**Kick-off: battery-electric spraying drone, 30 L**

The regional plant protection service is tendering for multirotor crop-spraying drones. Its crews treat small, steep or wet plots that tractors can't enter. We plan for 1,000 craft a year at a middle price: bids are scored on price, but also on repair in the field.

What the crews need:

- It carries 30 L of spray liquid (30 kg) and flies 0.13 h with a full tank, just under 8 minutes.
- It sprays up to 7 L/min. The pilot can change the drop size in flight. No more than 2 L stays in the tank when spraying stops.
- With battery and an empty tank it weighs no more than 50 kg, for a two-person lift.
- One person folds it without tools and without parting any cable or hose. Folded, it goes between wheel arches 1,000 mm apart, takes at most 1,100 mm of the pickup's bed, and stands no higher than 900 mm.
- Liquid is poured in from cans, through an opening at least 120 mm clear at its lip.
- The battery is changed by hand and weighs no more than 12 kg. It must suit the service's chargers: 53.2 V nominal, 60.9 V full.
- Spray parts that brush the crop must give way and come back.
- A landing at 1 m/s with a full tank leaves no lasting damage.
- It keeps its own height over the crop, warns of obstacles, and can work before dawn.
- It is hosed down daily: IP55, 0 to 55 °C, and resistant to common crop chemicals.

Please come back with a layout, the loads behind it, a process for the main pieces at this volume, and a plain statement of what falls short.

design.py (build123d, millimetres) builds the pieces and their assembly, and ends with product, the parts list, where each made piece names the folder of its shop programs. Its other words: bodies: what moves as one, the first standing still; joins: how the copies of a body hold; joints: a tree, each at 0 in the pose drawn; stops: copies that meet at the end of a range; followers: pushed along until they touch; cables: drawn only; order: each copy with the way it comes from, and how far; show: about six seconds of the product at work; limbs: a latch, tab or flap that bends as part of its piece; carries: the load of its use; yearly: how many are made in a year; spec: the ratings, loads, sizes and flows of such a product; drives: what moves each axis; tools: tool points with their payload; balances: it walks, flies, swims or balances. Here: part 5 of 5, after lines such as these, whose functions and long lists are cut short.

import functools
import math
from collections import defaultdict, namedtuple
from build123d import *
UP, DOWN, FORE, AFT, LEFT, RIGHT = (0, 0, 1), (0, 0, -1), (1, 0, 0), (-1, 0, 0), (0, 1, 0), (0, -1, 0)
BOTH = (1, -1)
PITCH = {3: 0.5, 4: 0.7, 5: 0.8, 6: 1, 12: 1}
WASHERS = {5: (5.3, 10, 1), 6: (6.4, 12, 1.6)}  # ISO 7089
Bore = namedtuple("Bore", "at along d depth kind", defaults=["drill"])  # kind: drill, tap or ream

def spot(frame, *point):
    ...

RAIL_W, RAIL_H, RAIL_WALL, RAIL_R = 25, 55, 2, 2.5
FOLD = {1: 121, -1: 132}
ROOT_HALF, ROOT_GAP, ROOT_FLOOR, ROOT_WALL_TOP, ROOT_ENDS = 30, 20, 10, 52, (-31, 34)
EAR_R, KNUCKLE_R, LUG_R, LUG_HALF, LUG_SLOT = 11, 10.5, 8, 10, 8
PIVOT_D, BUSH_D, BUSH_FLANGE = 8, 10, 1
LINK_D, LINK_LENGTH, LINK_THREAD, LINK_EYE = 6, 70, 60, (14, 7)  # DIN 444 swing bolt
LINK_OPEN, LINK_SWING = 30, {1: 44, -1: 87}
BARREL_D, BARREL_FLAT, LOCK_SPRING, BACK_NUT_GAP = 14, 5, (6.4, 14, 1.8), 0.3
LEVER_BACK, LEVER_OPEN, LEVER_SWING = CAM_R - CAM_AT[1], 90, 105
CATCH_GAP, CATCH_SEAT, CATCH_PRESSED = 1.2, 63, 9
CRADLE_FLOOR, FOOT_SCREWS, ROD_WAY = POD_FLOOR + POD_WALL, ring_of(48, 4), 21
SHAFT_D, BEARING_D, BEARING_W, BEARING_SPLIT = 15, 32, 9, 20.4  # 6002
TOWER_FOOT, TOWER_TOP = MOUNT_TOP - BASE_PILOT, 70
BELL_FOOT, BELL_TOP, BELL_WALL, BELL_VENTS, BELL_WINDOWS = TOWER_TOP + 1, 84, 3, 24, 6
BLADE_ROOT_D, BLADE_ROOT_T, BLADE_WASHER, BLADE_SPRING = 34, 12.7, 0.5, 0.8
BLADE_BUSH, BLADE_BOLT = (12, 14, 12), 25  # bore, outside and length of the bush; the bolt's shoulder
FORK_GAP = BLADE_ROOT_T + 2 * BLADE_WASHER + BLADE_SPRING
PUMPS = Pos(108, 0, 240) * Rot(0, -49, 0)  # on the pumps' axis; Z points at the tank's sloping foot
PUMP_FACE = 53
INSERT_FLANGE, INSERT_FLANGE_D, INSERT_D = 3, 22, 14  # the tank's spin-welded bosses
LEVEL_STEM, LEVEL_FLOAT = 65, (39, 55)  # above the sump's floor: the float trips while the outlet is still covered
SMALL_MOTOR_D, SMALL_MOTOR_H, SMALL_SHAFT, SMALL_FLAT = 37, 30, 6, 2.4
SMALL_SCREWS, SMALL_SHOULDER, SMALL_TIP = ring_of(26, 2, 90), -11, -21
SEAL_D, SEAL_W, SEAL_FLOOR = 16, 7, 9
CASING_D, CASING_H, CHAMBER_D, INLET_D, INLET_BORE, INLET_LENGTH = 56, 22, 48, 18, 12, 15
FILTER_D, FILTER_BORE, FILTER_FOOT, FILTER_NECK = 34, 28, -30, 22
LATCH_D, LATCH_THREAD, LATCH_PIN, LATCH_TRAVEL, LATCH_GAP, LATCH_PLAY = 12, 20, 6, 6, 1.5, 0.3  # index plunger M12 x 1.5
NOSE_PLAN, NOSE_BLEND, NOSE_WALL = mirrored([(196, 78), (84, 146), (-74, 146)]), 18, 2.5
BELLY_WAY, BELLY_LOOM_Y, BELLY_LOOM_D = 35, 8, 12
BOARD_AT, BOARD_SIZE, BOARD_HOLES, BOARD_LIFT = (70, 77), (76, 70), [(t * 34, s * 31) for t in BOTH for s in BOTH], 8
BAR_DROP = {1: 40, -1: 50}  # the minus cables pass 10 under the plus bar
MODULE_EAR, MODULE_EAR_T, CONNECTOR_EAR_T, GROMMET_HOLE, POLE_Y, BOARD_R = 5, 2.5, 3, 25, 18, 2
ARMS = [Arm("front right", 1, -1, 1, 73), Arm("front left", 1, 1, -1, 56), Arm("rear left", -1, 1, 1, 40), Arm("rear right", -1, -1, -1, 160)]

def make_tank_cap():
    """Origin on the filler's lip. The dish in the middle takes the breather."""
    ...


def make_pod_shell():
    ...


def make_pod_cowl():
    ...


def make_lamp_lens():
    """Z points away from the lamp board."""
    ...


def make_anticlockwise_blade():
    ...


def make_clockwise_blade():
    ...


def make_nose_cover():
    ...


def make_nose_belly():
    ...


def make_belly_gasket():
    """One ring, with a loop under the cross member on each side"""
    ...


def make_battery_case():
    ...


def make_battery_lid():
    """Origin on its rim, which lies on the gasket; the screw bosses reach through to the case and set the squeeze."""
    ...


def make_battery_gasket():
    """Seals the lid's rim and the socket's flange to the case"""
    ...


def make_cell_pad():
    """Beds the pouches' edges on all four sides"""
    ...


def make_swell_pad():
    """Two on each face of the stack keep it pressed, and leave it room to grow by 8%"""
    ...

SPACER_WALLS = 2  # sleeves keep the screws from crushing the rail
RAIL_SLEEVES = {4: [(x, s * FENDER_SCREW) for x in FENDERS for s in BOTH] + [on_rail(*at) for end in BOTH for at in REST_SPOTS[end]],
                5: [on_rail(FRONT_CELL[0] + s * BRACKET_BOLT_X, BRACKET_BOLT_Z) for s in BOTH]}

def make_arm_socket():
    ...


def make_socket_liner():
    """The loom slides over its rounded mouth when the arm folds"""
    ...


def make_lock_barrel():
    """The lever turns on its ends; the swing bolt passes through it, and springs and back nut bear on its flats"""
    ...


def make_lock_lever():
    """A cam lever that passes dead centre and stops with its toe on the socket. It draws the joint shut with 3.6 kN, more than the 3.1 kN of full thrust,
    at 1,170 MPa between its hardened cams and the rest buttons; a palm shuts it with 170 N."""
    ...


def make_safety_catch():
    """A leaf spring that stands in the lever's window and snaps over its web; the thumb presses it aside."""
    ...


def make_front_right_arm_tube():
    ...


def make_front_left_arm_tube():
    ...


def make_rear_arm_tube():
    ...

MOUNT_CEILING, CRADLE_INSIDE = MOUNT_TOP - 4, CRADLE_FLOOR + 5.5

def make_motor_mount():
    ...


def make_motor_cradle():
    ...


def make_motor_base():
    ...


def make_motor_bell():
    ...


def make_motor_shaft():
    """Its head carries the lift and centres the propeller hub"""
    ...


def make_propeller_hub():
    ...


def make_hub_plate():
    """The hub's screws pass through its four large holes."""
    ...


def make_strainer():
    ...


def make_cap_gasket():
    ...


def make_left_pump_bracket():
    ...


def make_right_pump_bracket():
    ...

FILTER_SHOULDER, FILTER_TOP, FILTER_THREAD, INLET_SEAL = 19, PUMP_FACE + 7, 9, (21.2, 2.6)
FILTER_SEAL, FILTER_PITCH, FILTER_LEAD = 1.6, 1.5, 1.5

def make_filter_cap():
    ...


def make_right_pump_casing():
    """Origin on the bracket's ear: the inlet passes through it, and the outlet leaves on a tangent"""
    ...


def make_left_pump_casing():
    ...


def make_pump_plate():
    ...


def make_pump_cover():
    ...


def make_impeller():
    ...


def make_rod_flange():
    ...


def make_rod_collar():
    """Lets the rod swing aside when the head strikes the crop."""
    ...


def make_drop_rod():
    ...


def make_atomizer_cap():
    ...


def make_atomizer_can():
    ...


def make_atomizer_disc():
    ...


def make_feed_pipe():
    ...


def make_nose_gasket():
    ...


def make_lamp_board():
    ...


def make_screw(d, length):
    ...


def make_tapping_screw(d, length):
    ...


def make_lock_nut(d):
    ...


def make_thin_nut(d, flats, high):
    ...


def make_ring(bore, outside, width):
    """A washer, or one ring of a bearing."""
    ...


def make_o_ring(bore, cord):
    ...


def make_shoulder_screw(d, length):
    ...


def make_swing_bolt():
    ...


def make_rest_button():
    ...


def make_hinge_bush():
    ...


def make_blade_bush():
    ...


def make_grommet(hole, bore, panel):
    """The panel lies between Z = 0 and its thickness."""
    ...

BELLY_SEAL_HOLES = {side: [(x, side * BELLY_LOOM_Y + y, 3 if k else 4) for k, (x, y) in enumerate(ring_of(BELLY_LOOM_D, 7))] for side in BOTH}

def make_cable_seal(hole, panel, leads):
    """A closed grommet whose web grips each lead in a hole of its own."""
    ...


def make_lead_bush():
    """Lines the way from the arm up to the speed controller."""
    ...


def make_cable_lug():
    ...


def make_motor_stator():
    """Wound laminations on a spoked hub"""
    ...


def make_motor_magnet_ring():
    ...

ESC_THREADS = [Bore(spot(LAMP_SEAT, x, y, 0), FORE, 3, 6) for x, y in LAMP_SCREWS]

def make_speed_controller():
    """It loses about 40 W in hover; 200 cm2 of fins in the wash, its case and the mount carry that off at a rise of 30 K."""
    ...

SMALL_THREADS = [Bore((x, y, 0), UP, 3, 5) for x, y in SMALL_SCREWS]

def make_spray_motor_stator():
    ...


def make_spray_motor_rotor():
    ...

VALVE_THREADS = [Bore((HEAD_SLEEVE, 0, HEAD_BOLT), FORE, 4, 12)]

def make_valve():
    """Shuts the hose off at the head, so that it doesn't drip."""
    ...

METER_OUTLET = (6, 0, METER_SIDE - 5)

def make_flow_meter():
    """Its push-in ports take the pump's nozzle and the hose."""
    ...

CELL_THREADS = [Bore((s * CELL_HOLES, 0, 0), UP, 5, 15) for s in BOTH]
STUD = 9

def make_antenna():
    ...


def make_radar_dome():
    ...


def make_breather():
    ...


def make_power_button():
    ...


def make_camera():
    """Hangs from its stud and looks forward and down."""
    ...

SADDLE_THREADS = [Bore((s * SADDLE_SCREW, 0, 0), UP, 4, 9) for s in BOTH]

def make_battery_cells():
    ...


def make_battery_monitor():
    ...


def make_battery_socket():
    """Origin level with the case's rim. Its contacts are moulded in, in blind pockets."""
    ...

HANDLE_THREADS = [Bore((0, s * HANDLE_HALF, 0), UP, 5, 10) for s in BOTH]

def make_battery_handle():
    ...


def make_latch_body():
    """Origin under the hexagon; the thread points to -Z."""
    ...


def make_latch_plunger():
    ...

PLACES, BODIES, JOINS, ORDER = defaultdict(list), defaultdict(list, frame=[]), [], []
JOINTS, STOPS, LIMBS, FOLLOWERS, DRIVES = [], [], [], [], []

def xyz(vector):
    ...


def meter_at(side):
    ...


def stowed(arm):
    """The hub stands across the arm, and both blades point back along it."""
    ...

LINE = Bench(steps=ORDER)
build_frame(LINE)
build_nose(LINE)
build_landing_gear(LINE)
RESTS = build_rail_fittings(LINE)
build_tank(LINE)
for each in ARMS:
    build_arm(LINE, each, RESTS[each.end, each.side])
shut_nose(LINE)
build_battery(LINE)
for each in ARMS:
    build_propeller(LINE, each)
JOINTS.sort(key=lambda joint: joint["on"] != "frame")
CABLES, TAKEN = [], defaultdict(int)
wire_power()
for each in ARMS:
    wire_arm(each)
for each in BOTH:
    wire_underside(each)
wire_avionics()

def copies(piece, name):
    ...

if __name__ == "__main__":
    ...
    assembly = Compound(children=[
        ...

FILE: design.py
        *copies(make_o_ring(FILTER_BORE, 2), "Filter seal"),  # Filter seal
        *copies(make_filter_cap(), "Filter cap"),  # Filter cap
        *copies(make_o_ring(INLET_D, 2), "Inlet seal"),  # Inlet seal
        *copies(make_left_pump_bracket(), "Left pump bracket"),  # Left pump bracket
        *copies(make_left_pump_casing(), "Left pump casing"),  # Left pump casing
        *copies(make_o_ring(CHAMBER_D, 2), "Casing seal"),  # Casing seal
        *copies(make_pump_plate(), "Pump plate"),  # Pump plate
        *copies(make_ring(SMALL_SHAFT, SEAL_D + 0.2, SEAL_W), "Shaft seal"),  # Shaft seal
        *copies(make_spray_motor_stator(), "Spray motor stator"),  # Spray motor stator
        *copies(make_spray_motor_rotor(), "Spray motor rotor"),  # Spray motor rotor
        *copies(make_screw(3, 10), "Screw M3x10, self-sealing, thread lock"),  # Screw M3x10, self-sealing, thread lock
        *copies(make_impeller(), "Impeller"),  # Impeller
        *copies(make_screw(3, 8), "Screw M3x8, thread lock"),  # Screw M3x8, thread lock
        *copies(make_pump_cover(), "Pump cover"),  # Pump cover
        *copies(make_screw(4, 35), "Screw M4x35, thread lock"),  # Screw M4x35, thread lock
        *copies(make_flow_meter(), "Flow meter"),  # Flow meter
        *copies(make_right_pump_bracket(), "Right pump bracket"),  # Right pump bracket
        *copies(make_right_pump_casing(), "Right pump casing"),  # Right pump casing
        *copies(make_screw(5, 30), "Screw M5x30, thread lock"),  # Screw M5x30, thread lock
        *copies(make_strainer(), "Strainer"),  # Strainer
        *copies(make_tank_cap(), "Tank cap"),  # Tank cap
        *copies(make_cap_gasket(), "Cap gasket"),  # Cap gasket
        *copies(make_breather(), "Breather"),  # Breather
        *copies(make_thin_nut(12, 15, 3), "Panel nut"),  # Panel nut
        *copies(make_arm_socket(), "Arm socket"),  # Arm socket
        *copies(make_hinge_bush(), "Hinge bush"),  # Hinge bush
        *copies(make_socket_liner(), "Socket liner"),  # Socket liner
        *copies(make_rest_button(), "Rest button"),  # Rest button
        *copies(make_front_right_arm_tube(), "Front right arm tube"),  # Front right arm tube
        *copies(make_screw(5, 8), "Screw M5x8, thread lock"),  # Screw M5x8, thread lock
        *copies(make_motor_base(), "Motor base"),  # Motor base
        *copies(make_ring(BEARING_SPLIT + 0.6, BEARING_D, BEARING_W), "Bearing outer ring"),  # Bearing outer ring
        *copies(make_ring(SHAFT_D, BEARING_SPLIT, BEARING_W), "Bearing inner ring"),  # Bearing inner ring
        *copies(make_motor_stator(), "Motor stator"),  # Motor stator
        *copies(make_motor_bell(), "Motor bell"),  # Motor bell
        *copies(make_motor_shaft(), "Motor shaft"),  # Motor shaft
        *copies(make_motor_magnet_ring(), "Motor magnet ring"),  # Motor magnet ring
        *copies(make_ring(15.2, 20, BELL_FOOT - TOWER_TOP), "Wave washer"),  # Wave washer
        *copies(make_ring(6.4, 18, 1.6), "Shaft washer"),  # Shaft washer
        *copies(make_screw(6, 12), "Screw M6x12, thread lock"),  # Screw M6x12, thread lock
        *copies(make_motor_mount(), "Motor mount"),  # Motor mount
        *copies(make_lead_bush(), "Lead bush"),  # Lead bush
        *copies(make_speed_controller(), "Speed controller"),  # Speed controller
        *copies(make_lamp_board(), "Lamp board"),  # Lamp board
        *copies(make_lamp_lens(), "Lamp lens"),  # Lamp lens
        *copies(make_screw(3, 8), "Screw M3x8, nylon patch"),  # Screw M3x8, nylon patch
        *copies(make_motor_cradle(), "Motor cradle"),  # Motor cradle
        *copies(make_screw(5, 25), "Screw M5x25, thread lock"),  # Screw M5x25, thread lock
        *copies(make_pod_shell(), "Pod shell"),  # Pod shell
        *copies(make_screw(4, 8), "Screw M4x8, thread lock"),  # Screw M4x8, thread lock
        *copies(make_pod_cowl(), "Pod cowl"),  # Pod cowl
        *copies(make_tapping_screw(2.9, 9.5), "Tapping screw 2.9x9.5"),  # Tapping screw 2.9x9.5
        *copies(make_lock_lever(), "Lock lever"),  # Lock lever
        *copies(make_lock_barrel(), "Lock barrel"),  # Lock barrel
        *copies(make_ring(*LOCK_SPRING), "Lock spring washer"),  # Lock spring washer
        *copies(make_lock_nut(6), "Lock nut M6"),  # Lock nut M6
        *copies(make_swing_bolt(), "Swing bolt"),  # Swing bolt
        *copies(make_thin_nut(LINK_D, 10, 3), "Back nut, thread lock"),  # Back nut, thread lock
        *copies(make_shoulder_screw(PIVOT_D, 2 * ROOT_HALF), "Hinge pin"),  # Hinge pin
        *copies(make_shoulder_screw(LINK_D, 2 * LUG_HALF), "Lever pin"),  # Lever pin
        *copies(make_safety_catch(), "Safety catch"),  # Safety catch
        *copies(make_front_left_arm_tube(), "Front left arm tube"),  # Front left arm tube
        *copies(make_rear_arm_tube(), "Rear arm tube"),  # Rear arm tube
        *copies(make_grommet(GROMMET_HOLE, ROD_WAY, CRADLE_INSIDE - CRADLE_FLOOR), "Cradle grommet"),  # Cradle grommet
        *copies(make_rod_flange(), "Rod flange"),  # Rod flange
        *copies(make_atomizer_can(), "Atomizer can"),  # Atomizer can
        *copies(make_atomizer_disc(), "Atomizer disc"),  # Atomizer disc
        *copies(make_drop_rod(), "Drop rod"),  # Drop rod
        *copies(make_atomizer_cap(), "Atomizer cap"),  # Atomizer cap
        *copies(make_valve(), "Valve"),  # Valve
        *copies(make_screw(4, 40), "Screw M4x40, nylon patch"),  # Screw M4x40, nylon patch
        *copies(make_rod_collar(), "Rod collar"),  # Rod collar
        *copies(make_screw(4, 40), "Screw M4x40"),  # Screw M4x40
        *copies(make_feed_pipe(), "Feed pipe"),  # Feed pipe
        *copies(make_cable_lug(), "Cable lug"),  # Cable lug
        *copies(make_screw(5, 8), "Screw M5x8, nylon patch"),  # Screw M5x8, nylon patch
        *copies(make_nose_belly(), "Nose belly"),  # Nose belly
        *copies(make_cable_seal(BELLY_WAY, NOSE_WALL, BELLY_SEAL_HOLES), "Belly cable seal"),  # Belly cable seal
        *copies(make_camera(), "Camera"),  # Camera
        *copies(make_breather(), "Membrane vent"),  # Membrane vent
        *copies(make_belly_gasket(), "Belly gasket"),  # Belly gasket
        *copies(make_nose_gasket(), "Nose gasket"),  # Nose gasket
        *copies(make_nose_cover(), "Nose cover"),  # Nose cover
        *copies(make_antenna(), "Antenna"),  # Antenna
        *copies(make_radar_dome(), "Radar dome"),  # Radar dome
        *copies(make_battery_lid(), "Battery lid"),  # Battery lid
        *copies(make_battery_handle(), "Battery handle"),  # Battery handle
        *copies(make_ring(5.3, 16, 2), "Sealing washer"),  # Sealing washer
        *copies(make_screw(5, 12), "Screw M5x12, nylon patch"),  # Screw M5x12, nylon patch
        *copies(make_power_button(), "Power button"),  # Power button
        *copies(make_battery_monitor(), "Battery monitor"),  # Battery monitor
        *copies(make_tapping_screw(2.9, 13), "Tapping screw 2.9x13"),  # Tapping screw 2.9x13
        *copies(make_battery_cells(), "Battery cells"),  # Battery cells
        *copies(make_cell_pad(), "Cell pad"),  # Cell pad
        *copies(make_swell_pad(), "Swell pad"),  # Swell pad
        *copies(make_battery_case(), "Battery case"),  # Battery case
        *copies(make_battery_gasket(), "Battery gasket"),  # Battery gasket
        *copies(make_battery_socket(), "Battery socket"),  # Battery socket
        *copies(make_tapping_screw(2.9, 16), "Tapping screw 2.9x16"),  # Tapping screw 2.9x16
        *copies(make_latch_body(), "Latch body"),  # Latch body
        *copies(make_latch_plunger(), "Latch plunger"),  # Latch plunger
        *copies(make_thin_nut(LATCH_D, 18, 6), "Latch nut, thread lock"),  # Latch nut, thread lock
        *copies(make_propeller_hub(), "Propeller hub"),  # Propeller hub
        *copies(make_ring(PIVOT_D + 0.02, BLADE_BUSH[0] - 0.04, FORK_GAP), "Blade sleeve"),  # Blade sleeve
        *copies(make_ring(BLADE_BUSH[0] + 0.2, 32, BLADE_WASHER), "Blade washer"),  # Blade washer
        *copies(make_anticlockwise_blade(), "Anticlockwise blade"),  # Anticlockwise blade
        *copies(make_blade_bush(), "Blade bush"),  # Blade bush
        *copies(make_ring(BLADE_BUSH[0] + 0.4, 20, BLADE_SPRING), "Blade spring washer"),  # Blade spring washer
        *copies(make_hub_plate(), "Hub plate"),  # Hub plate
        *copies(make_shoulder_screw(PIVOT_D, BLADE_BOLT), "Blade bolt"),  # Blade bolt
        *copies(make_screw(5, 16), "Screw M5x16, thread lock"),  # Screw M5x16, thread lock
        *copies(make_clockwise_blade(), "Clockwise blade"),  # Clockwise blade
    ])


# ---------------------------------------------------------------- the product

def made(material, finish, *names, **more):
    return {name: {"folder": name.lower().replace(" ", "_"), "material": material, "finish": finish, **more} for name in names}


def unit(what, grams, finish="black plastic", material="PC", tapped=(), studs=()):
    threads = [{"male": male, "d": b.d, "pitch": PITCH[b.d], "from": xyz(b.at), "to": xyz(Vector(b.at) + Vector(b.along) * b.depth)} for male, bores in ((False, tapped), (True, studs)) for b in bores]
    return {"bought": what, "grams": grams, "finish": finish, "material": material, **({"threads": threads} if threads else {})}


def stud(d, length):
    return [Bore((0, 0, 0), DOWN, d, length)]


def cut_thread(male, d, pitch, start, end):
    return [{"male": male, "d": d, "pitch": pitch, "from": xyz(start), "to": xyz(end)}]


SLATE, CHARCOAL, GREY = "#343c4a anodised", "#24272d plastic", "#7c8594 plastic"
LIFT_MOTOR = "frameless brushless outrunner motor 12026, 80 KV, 36N42P, 53 V, 90 A lasting, 6.5 kW peak, sensorless"
SPRAY_MOTOR = "brushless inrunner motor 3730, 600 KV, 24 V 150 W, sensorless, sealed bearings, flatted stainless shaft 6"
MOTOR_BEARING = "deep-groove ball bearing 6002-2RS, 15 x 32 x 9"
LATCH = "index plunger M12x1.5, pin 6, travel 6, with rest position, stainless"
PIECES = {
    **made("aluminium 6061-T6", SLATE, "Side rail", "Cross member", "Front hinge root", "Rear hinge root", "Arm socket", "Front leg socket", "Rear leg socket", "Left skid", "Right skid",
           "Front cross tube", "Rear cross tube", "Saddle", "Front right arm tube", "Front left arm tube", "Rear arm tube", "Drop rod", "Atomizer can", "Motor base"),
    **made("aluminium 6061-T6", "grey anodised", "Motor bell", "Propeller hub", "Hub plate", "Pump plate"),
    **made("aluminium 6061-T6", "aluminium", "Rail plug"),
    **made("aluminium 5052-H32", SLATE, "Tank bracket", "Left pump bracket", "Right pump bracket", "Deck"),
    **made("aluminium A380", "#343c4a paint", "Motor mount", "Motor cradle"),
    **made("stainless steel 304", "stainless steel", "Motor shaft", "Lock barrel"),
    **made("alloy steel 42CrMo4", "zinc steel", "Lock lever"),
    **made("stainless steel 316", "stainless steel", "Feed pipe"),
    **made("stainless spring steel 301", "stainless steel", "Safety catch", flexible=True),
    **made("copper", "tin", "Bus bar"),
    **made("PA6-GF30", CHARCOAL, "Tee half", "Tee counter half", "Battery guide", "Arm rest", "Tank fender", "Rod flange", "Atomizer cap", "Pod shell"),
    **made("PA6-GF30", "#474d59 plastic", "Pod cowl"),
    **made("PA6-GF30", "#5c6068 plastic", "Anticlockwise blade", "Clockwise blade"),
    **made("ASA", "#56688f plastic", "Nose cover"),
    **made("ASA", CHARCOAL, "Nose belly"),
    **made("PC-ABS V0", GREY, "Battery case", "Battery lid"),
    **made("PC", "#f0284b plastic", "Lamp lens"),
    **made("HDPE", "#eef2f8 plastic", "Tank", "Filler ring"),
    **made("PP", "#3a3d48 plastic", "Tank cap"),
    **made("PP", CHARCOAL, "Strainer"),
    **made("PP-GF30", CHARCOAL, "Filter body", threads=cut_thread(True, FILTER_D, FILTER_PITCH, (0, 0, FILTER_FOOT), (0, 0, FILTER_FOOT + FILTER_THREAD))),
    **made("PP-GF30", CHARCOAL, "Filter cap", threads=cut_thread(False, FILTER_D, FILTER_PITCH, (0, 0, FILTER_LEAD), (0, 0, FILTER_THREAD))),
    **made("PP-GF30", "#343c4a plastic", "Left pump casing", "Right pump casing", "Pump cover"),
    **made("acetal (POM)", GREY, "Impeller", "Atomizer disc"),
    **made("TPU", CHARCOAL, "Socket liner"),
    **made("rubber EPDM", "#555e6e plastic", "Foot", "Rod collar"),
    **made("rubber EPDM", "black rubber", "Belly gasket"),
    **made("foam", "black rubber", "Cap gasket"),  # closed-cell FKM
    **made("foam", "black rubber", "Cell pad", "Swell pad", "Nose gasket", "Battery gasket", "Plug seal"),  # closed-cell EPDM
    **made("FR4", "green plastic", "Spray board", "Lamp board"),
    **{name: {"bought": f"{standard} {name.split(',')[0].split()[-1]}", "finish": "stainless steel"} for start, standard in (("Screw", "ISO4762"), ("Tapping screw", "TAPPING"), ("Lock nut", "ISO10511"))
       for name in PLACES if name.startswith(start)},
    "Bearing inner ring": {"bought": MOTOR_BEARING, "finish": "steel", "material": "bearing steel 100Cr6"},
    "Bearing outer ring": {"bought": MOTOR_BEARING, "finish": "steel", "material": "bearing steel 100Cr6"},
    "Casing seal": {"bought": f"ORING {CHAMBER_D}x2"},
    "Inlet seal": {"bought": f"ORING {INLET_D}x2"},
    "Filter seal": {"bought": f"ORING {FILTER_BORE}x2"},
    "Hinge pin": unit("shoulder screw 8 x 60, M6, ISO 7379, stainless", 31, "stainless steel", "stainless steel", studs=stud(6, 11)),
    "Lever pin": unit("shoulder screw 6 x 20, M5, ISO 7379, 12.9, zinc flake", 8, "zinc steel", "alloy steel 12.9", studs=stud(5, 9.5)),
    "Swing bolt": unit("swing bolt DIN 444 LB M6 x 70, 8.8, zinc flake", 20, "zinc steel", "steel 8.8", studs=[Bore((LINK_LENGTH - LINK_THREAD, 0, 0), FORE, LINK_D, LINK_THREAD)]),
    "Rest button": unit("rest button DIN 6321 A 10 x 6, hardened 58 HRC, nickel-plated", 5.6, "nickel", "hardened tool steel"),
    "Lock spring washer": unit("conical spring washer DIN 6796 M6, 6.4 x 14 x 1.5, free height 2, fitted height 1.8, stainless", 1.4, "stainless steel", "stainless spring steel 301"),
    "Blade bolt": unit("shoulder screw 8 x 25, M6, ISO 7379, 12.9, zinc flake", 17, "zinc steel", "alloy steel 12.9", studs=stud(6, 11)),
    "Blade sleeve": unit("ground spacer sleeve 8 x 12 x 14.5, stainless", 7.1, "stainless steel", "stainless steel"),
    "Blade bush": unit("wrapped composite bush 12 x 14 x 12", 3.67, "tin-plated steel", "mild steel strip with sintered bronze and PTFE lining"),
    "Hinge bush": unit("flanged plain bush 8 x 10 x 10, flange 15, plastic", 0.55, "dark grey plastic", "filled pa6 with solid lubricant"),
    "Blade washer": unit("ptfe washer 12.2 x 32 x 0.5", 0.75, "white plastic", "PTFE"),
    # Wave and conical washers are drawn as plain rings of their fitted height
    "Blade spring washer": unit("wave washer 12.4 x 20 x 0.3, three waves, free height 1.3, fitted height 0.8, stainless", 0.5, "stainless steel", "stainless spring steel 301"),
    "Wave washer": unit("wave washer 15.2 x 20 x 0.3, three waves, free height 1.6, fitted height 1, stainless", 0.3, "stainless steel", "stainless spring steel 301"),
    "Shaft washer": unit("large washer ISO 7093 M6, 6.4 x 18 x 1.6, stainless", 2.8, "stainless steel", "stainless steel"),
    "Panel nut": unit("panel nut M12 x 1, stainless", 2, "stainless steel", "stainless steel", [Bore((0, 0, 0), UP, 12, 3)]),
    **{f"Spacer sleeve M{d}": unit(f"spacer sleeve {d + 0.4} x {d + SPACER_WALLS} x {RAIL_W}, stainless", round(0.5 * d + 0.6, 1), "stainless steel", "stainless steel") for d in RAIL_SLEEVES},
    "Long spacer sleeve": unit("spacer sleeve 5.4 x 7 x 40, stainless", 4.9, "stainless steel", "stainless steel"),
    **{f"Washer M{d}": {"bought": f"ISO7089 M{d}", "finish": "stainless steel"} for d in WASHERS},
    "Rail cap": unit("ribbed tube plug 55 x 25", 4, material="LDPE"),
    "Tie mount": unit("cable tie mount 27 x 9, two screw holes", 1, material="PA6"),
    "Belly cable seal": unit("multi-hole sealing grommet, hole 35, panel 2.5, 14 leads", 5, "black rubber", "rubber EPDM"),
    "Frame cable seal": unit("multi-hole sealing grommet, hole 28, panel 2, 8 leads", 3, "black rubber", "rubber EPDM"),
    "Blanking plug": unit("rubber grommet, blind, hole 5.5, panel 2", 0.3, "black rubber", "rubber EPDM"),
    "Deck grommet": unit("rubber grommet, hole 25, bore 20, panel 4", 2, "black rubber", "rubber EPDM"),  # left open round the leads, so that the barometer above the deck breathes through the belly's vent
    "Frame grommet": unit("rubber grommet, hole 28, bore 24, panel 2", 2, "black rubber", "rubber EPDM"),
    "Cradle grommet": unit("rubber grommet, hole 25, bore 21, panel 5.5", 2, "black rubber", "rubber EPDM"),
    "Lead bush": unit("rubber cable bush, hole 16, bore 12.5", 1, "black rubber", "rubber EPDM"),
    "Tank grommet": unit("tank grommet, hole 28, pipe 22, wall 3", 5, "black rubber", "rubber FKM"),
    "Shaft seal": unit("pressure shaft seal 6 x 16 x 7, two ptfe lips in an fkm-covered stainless case, for water to 10 bar and 12 m/s", 3, "black rubber", "rubber FKM"),
    "Tank insert": unit("spin-weld boss, flange 22, closed, with a blind M5 insert of stainless steel 316", 5, "#eef2f8 plastic", "HDPE", [Bore((0, 0, -INSERT_FLANGE), UP, 5, 12)]),
    "Board standoff": unit("hexagon standoff M3 x 8, male and female, stainless", 1.6, "stainless steel", "stainless steel", [Bore((0, 0, BOARD_LIFT), DOWN, 3, 6)], stud(3, 5)),
    **{f"Bar insulator {length}": unit(f"insulating standoff M4 x {length}, male and female", round(0.16 * length, 1), material="PA6-GF30 V0", tapped=[Bore((0, 0, length), DOWN, 4, 8)], studs=stud(4, 5))
       for length in BAR_DROP.values()},
    "Cable lug": unit("tubular cable lug M5, 10 to 25 mm2, tinned, with shrink sleeve", 4, "tin", "copper"),
    "Motor stator": unit(LIFT_MOTOR, 870, "copper", "copper on silicon steel"),
    "Motor magnet ring": unit(LIFT_MOTOR, 385, "#24272d paint", "steel and NdFeB"),
    "Speed controller": unit("potted field-oriented speed controller with heat sink, 14S, 100 A lasting and 200 A peak in the phases, CAN, 12 V lamp output, IP67 plugs", 190, "grey anodised", "aluminium", ESC_THREADS),
    "Spray motor stator": unit(SPRAY_MOTOR, 92, "black anodised", "copper on silicon steel", SMALL_THREADS),
    "Spray motor rotor": unit(SPRAY_MOTOR, 33, "stainless steel", "stainless steel", [Bore((0, 0, SMALL_TIP), UP, 3, 8)]),
    "Valve": unit("solenoid shut-off valve 24 V 5 W, normally closed, push-in 8 in, push-in 6 out", 75, GREY, "PP", VALVE_THREADS),
    "Flow meter": unit("turbine flow meter 0.3 to 6 L/min, 5 V pulse, push-in 12 in, push-in 8 out", 45, "#343c4a plastic", "PP"),
    "Filter mesh": unit("filter thimble 22 x 50, 50 mesh stainless gauze", 5, "blue plastic", "PP"),
    "Level switch": unit(f"float level switch, reed, 5 V, barbed stem 22, {LEVEL_STEM} long", 10, "white plastic", "PP"),
    "Load cell": unit("beam load cell 100 kg, 200 kg safe overload, IP67", 75, "aluminium", "aluminium", CELL_THREADS),
    "Antenna": unit("helical RTK satellite antenna 52 x 41, M12 stud", 38, CHARCOAL, studs=stud(12, STUD)),
    "Radar dome": unit("all-round obstacle radar 72 x 77, 24 V 6 W, M12 stud", 190, "#474d59 plastic", studs=stud(12, STUD)),
    "Camera": unit("pilot's camera, IP67, 5 V 2 W, M12 stud", 55, "#474d59 plastic", studs=stud(12, STUD)),
    "Breather": unit("two-way vent valve M12 x 1 with its seal, fkm umbrella and duckbill, lets 20 L/min of air in at 10 mbar and lets air out at 10 mbar", 3, material="PP", studs=stud(12, STUD)),
    "Power button": unit("sealed push button M12 x 1, 5 V, signals the battery's switch", 7, "stainless steel", "stainless steel", studs=stud(12, STUD)),
    "Work lamp": unit("LED work lamp 24 V 15 W, IP67, with foot", 150, "grey anodised", "aluminium", SADDLE_THREADS),
    "Radar": unit("millimetre-wave radar 60 x 60, 24 V 2 W, CAN, IP67", 70, "#474d59 plastic", tapped=SADDLE_THREADS),
    "Whip antenna": unit("whip antenna 2.4 GHz, with foot", 18, GREY, tapped=SADDLE_THREADS),
    "Flight controller": unit("flight controller with damped IMUs and barometer, CAN hub, 5 V 5 W", 110, "grey anodised", "aluminium"),
    "Radio": unit("control and video radio 2.4 GHz, 5 V 4 W, remote antenna", 70, "black anodised", "aluminium"),
    "Positioning receiver": unit("dual-antenna RTK receiver, 5 V 2 W", 55, "black anodised", "aluminium"),
    "Spray drive": unit("four-channel brushless speed controller 24 V, each channel limited to 20 A and short-circuit proof, 26 A in all", 80, "black anodised", "aluminium"),
    "Power switch": unit("solid-state main switch with precharge, current sensor and two fused auxiliary outputs, 75 V, 300 A lasting, 600 A peak", 205, "black anodised", "aluminium"),
    "Converter": unit("fused DC-DC converter 36 to 75 V in, 24 V 30 A out, current limited", 220, "black anodised", "aluminium"),
    "Avionics supply": unit("twin redundant DC-DC converter 18 to 75 V in, 5 V 5 A and 24 V 1 A out", 48, "black anodised", "aluminium"),
    "Battery cells": unit("lithium pouch cell stack 14S, 53.2 V 30 Ah, 20C, with cell taps and thermistors", 8700, "aluminium", "lithium polymer"),
    "Battery monitor": unit("battery protection and monitor (BMS) 14S, balancing, CAN, fuse and solid-state switch 300 A, 600 A peak", 440, "black anodised", "aluminium"),
    "Battery plug": unit("blind-mate battery plug 75 V, 300 A lasting, 10 blades, 4 signal pins, 2 guide pins", 80, material="PBT-GF30 V0"),
    "Battery socket": unit("blind-mate battery socket 75 V, 300 A lasting, 10 blades, 4 signal pins, sealed, with flange", 88, material="PBT-GF30 V0"),
    "Battery handle": unit("bridge handle, 120 centres, 32 clear, M5 inserts", 38, material="PA6-GF30", tapped=HANDLE_THREADS),
    "Membrane vent": unit("pressure-equalising membrane vent M12 x 1 with its seal, IP67", 3, material="PA6", studs=stud(12, STUD)),
    "Sealing washer": unit("sealing washer 5.3 x 16 x 2, stainless with a bonded EPDM face", 1.6, "stainless steel", "stainless steel"),
    "Plug mount": unit("soft isolating grommet, hole 12, bore 5, panel 3, 30 Shore A", 1, "black rubber", "silicone"),
    "Plug sleeve": unit("spacer sleeve 3.2 x 5 x 7, stainless", 0.6, "stainless steel", "stainless steel"),
    "Plug washer": unit("penny washer 3.2 x 15 x 1, stainless", 1.3, "stainless steel", "stainless steel"),
    "Rest collar": unit("spacer sleeve 4.4 x 9 x 3, stainless", 1.1, "stainless steel", "stainless steel"),
    "Large washer M4": unit("large washer ISO 7093 M4, 4.3 x 12 x 1, stainless", 0.8, "stainless steel", "stainless steel"),
    "Latch body": {**unit(LATCH, 16, "stainless steel", "stainless steel"), "threads": cut_thread(True, LATCH_D, 1.5, (0, 0, -1), (0, 0, -LATCH_THREAD))},
    "Latch plunger": unit(LATCH, 16, material="stainless steel pin with a pa6 knob"),
    "Latch nut, thread lock": {"bought": "ISO4035 M12x1.5", "finish": "stainless steel"},
    "Back nut, thread lock": {"bought": "ISO4035 M6", "finish": "stainless steel"},
}

WORKING = {drive["joint"]: 1800 for drive in DRIVES}
product = {
    "name": "Agricultural spraying drone, quadcopter, 30 L",
    "yearly": 1000,
    "pieces": PIECES,
    "bodies": dict(BODIES),
    "joins": JOINS,
    "joints": JOINTS,
    "stops": STOPS,
    "limbs": LIMBS,
    "followers": FOLLOWERS,
    "drives": DRIVES,
    "tools": [{"on": "Tank-1", "at": [-60, 0, 530], "payload_kg": 30}],
    "balances": True,
    "carries": [{"on": ["Tank-1"], "newtons": 300}],
    # 53.2 V (60.9 V charged), 193 A in hover and 480 A peak: cells, monitor with its fuse, socket, plug, power switch, bus bars (25 mm2), all for 300 A lasting. The button on the battery opens the monitor's switch
    #   and so cuts every drive. The monitor reads 15 cell taps and the thermistors, and reports to the flight controller through the plug's signal pins.
    #   Each lift motor: its speed controller, on two 10 mm2 cores from the bars (47 A, 118 A peak) and a CAN pair from the flight controller; three 8 mm2 phases to the stator.
    #   At 80 KV it gives 0.119 N m an ampere: 77 A in hover and 143 A at 17 N m, from a controller for 100 A lasting and 200 A peak; 3,100 rpm takes 43 V.
    # 24 V, 30 A from the converter: the spray drive on two 4 mm2 cores (both pumps and both atomizers, a three-core lead each; 2 A a pump, 6.5 A an atomizer, 26 A in all at most),
    #   and the spray board (valves 0.2 A and work lamps 0.6 A each).
    # 5 V, 5 A and 24 V, 1 A from the avionics supply, on a fused output of its own: flight controller, radio, camera, positioning receiver and its antennas; the radars through the CAN hub.
    # 5 V, 0.5 A on the spray board: flow meters, level switch and load cells, each on a plug of its own.
    # 12 V, 0.1 A from each speed controller: its lamp board.
    "cables": CABLES,  # the two grey ones are the 8 x 6 spray hoses
    "order": ORDER,
    "show": [
        {"move": WORKING, "seconds": 3, "steady": True},
        {"move": {name: WORKING.get(name, 0) + value for arm in ARMS for name, value in {**stowed(arm), f"{arm.name} catch": CATCH_PRESSED}.items()}, "seconds": 0.8},
        {"move": {f"{arm.name} lock": LEVER_OPEN for arm in ARMS}, "seconds": 0.4},
        {"move": {f"{arm.name} {name}": value for arm in ARMS for name, value in (("catch", 0), ("link", LINK_OPEN))}, "seconds": 0.4},
        *[{"move": {f"{arm.name} fold": FOLD[end] for arm in ARMS if arm.end == end}, "seconds": 1} for end in (-1, 1)],
    ],
    # Each flow goes on from its meter through hose, valve and feed pipe to the disc, but ends here where the hose begins
    "spec": {"grams": 37000, "size": [None, None, 775], "volts": 53.2, "watts": 10250, "run_hours": 0.13, "ip": 55, "use": "vehicle, outdoor, wet", "celsius": [0, 55], "rpm": 2280,
             "flows": [{"of": "water", "bar": 1.3, "in": xyz(spot(PUMPS, 0, 0, PUMP_FACE)), "out": xyz(spot(meter_at(side) * Pos(METER_OUTLET), 0, 0, -2)), "bore": 3} for side in BOTH]},
}
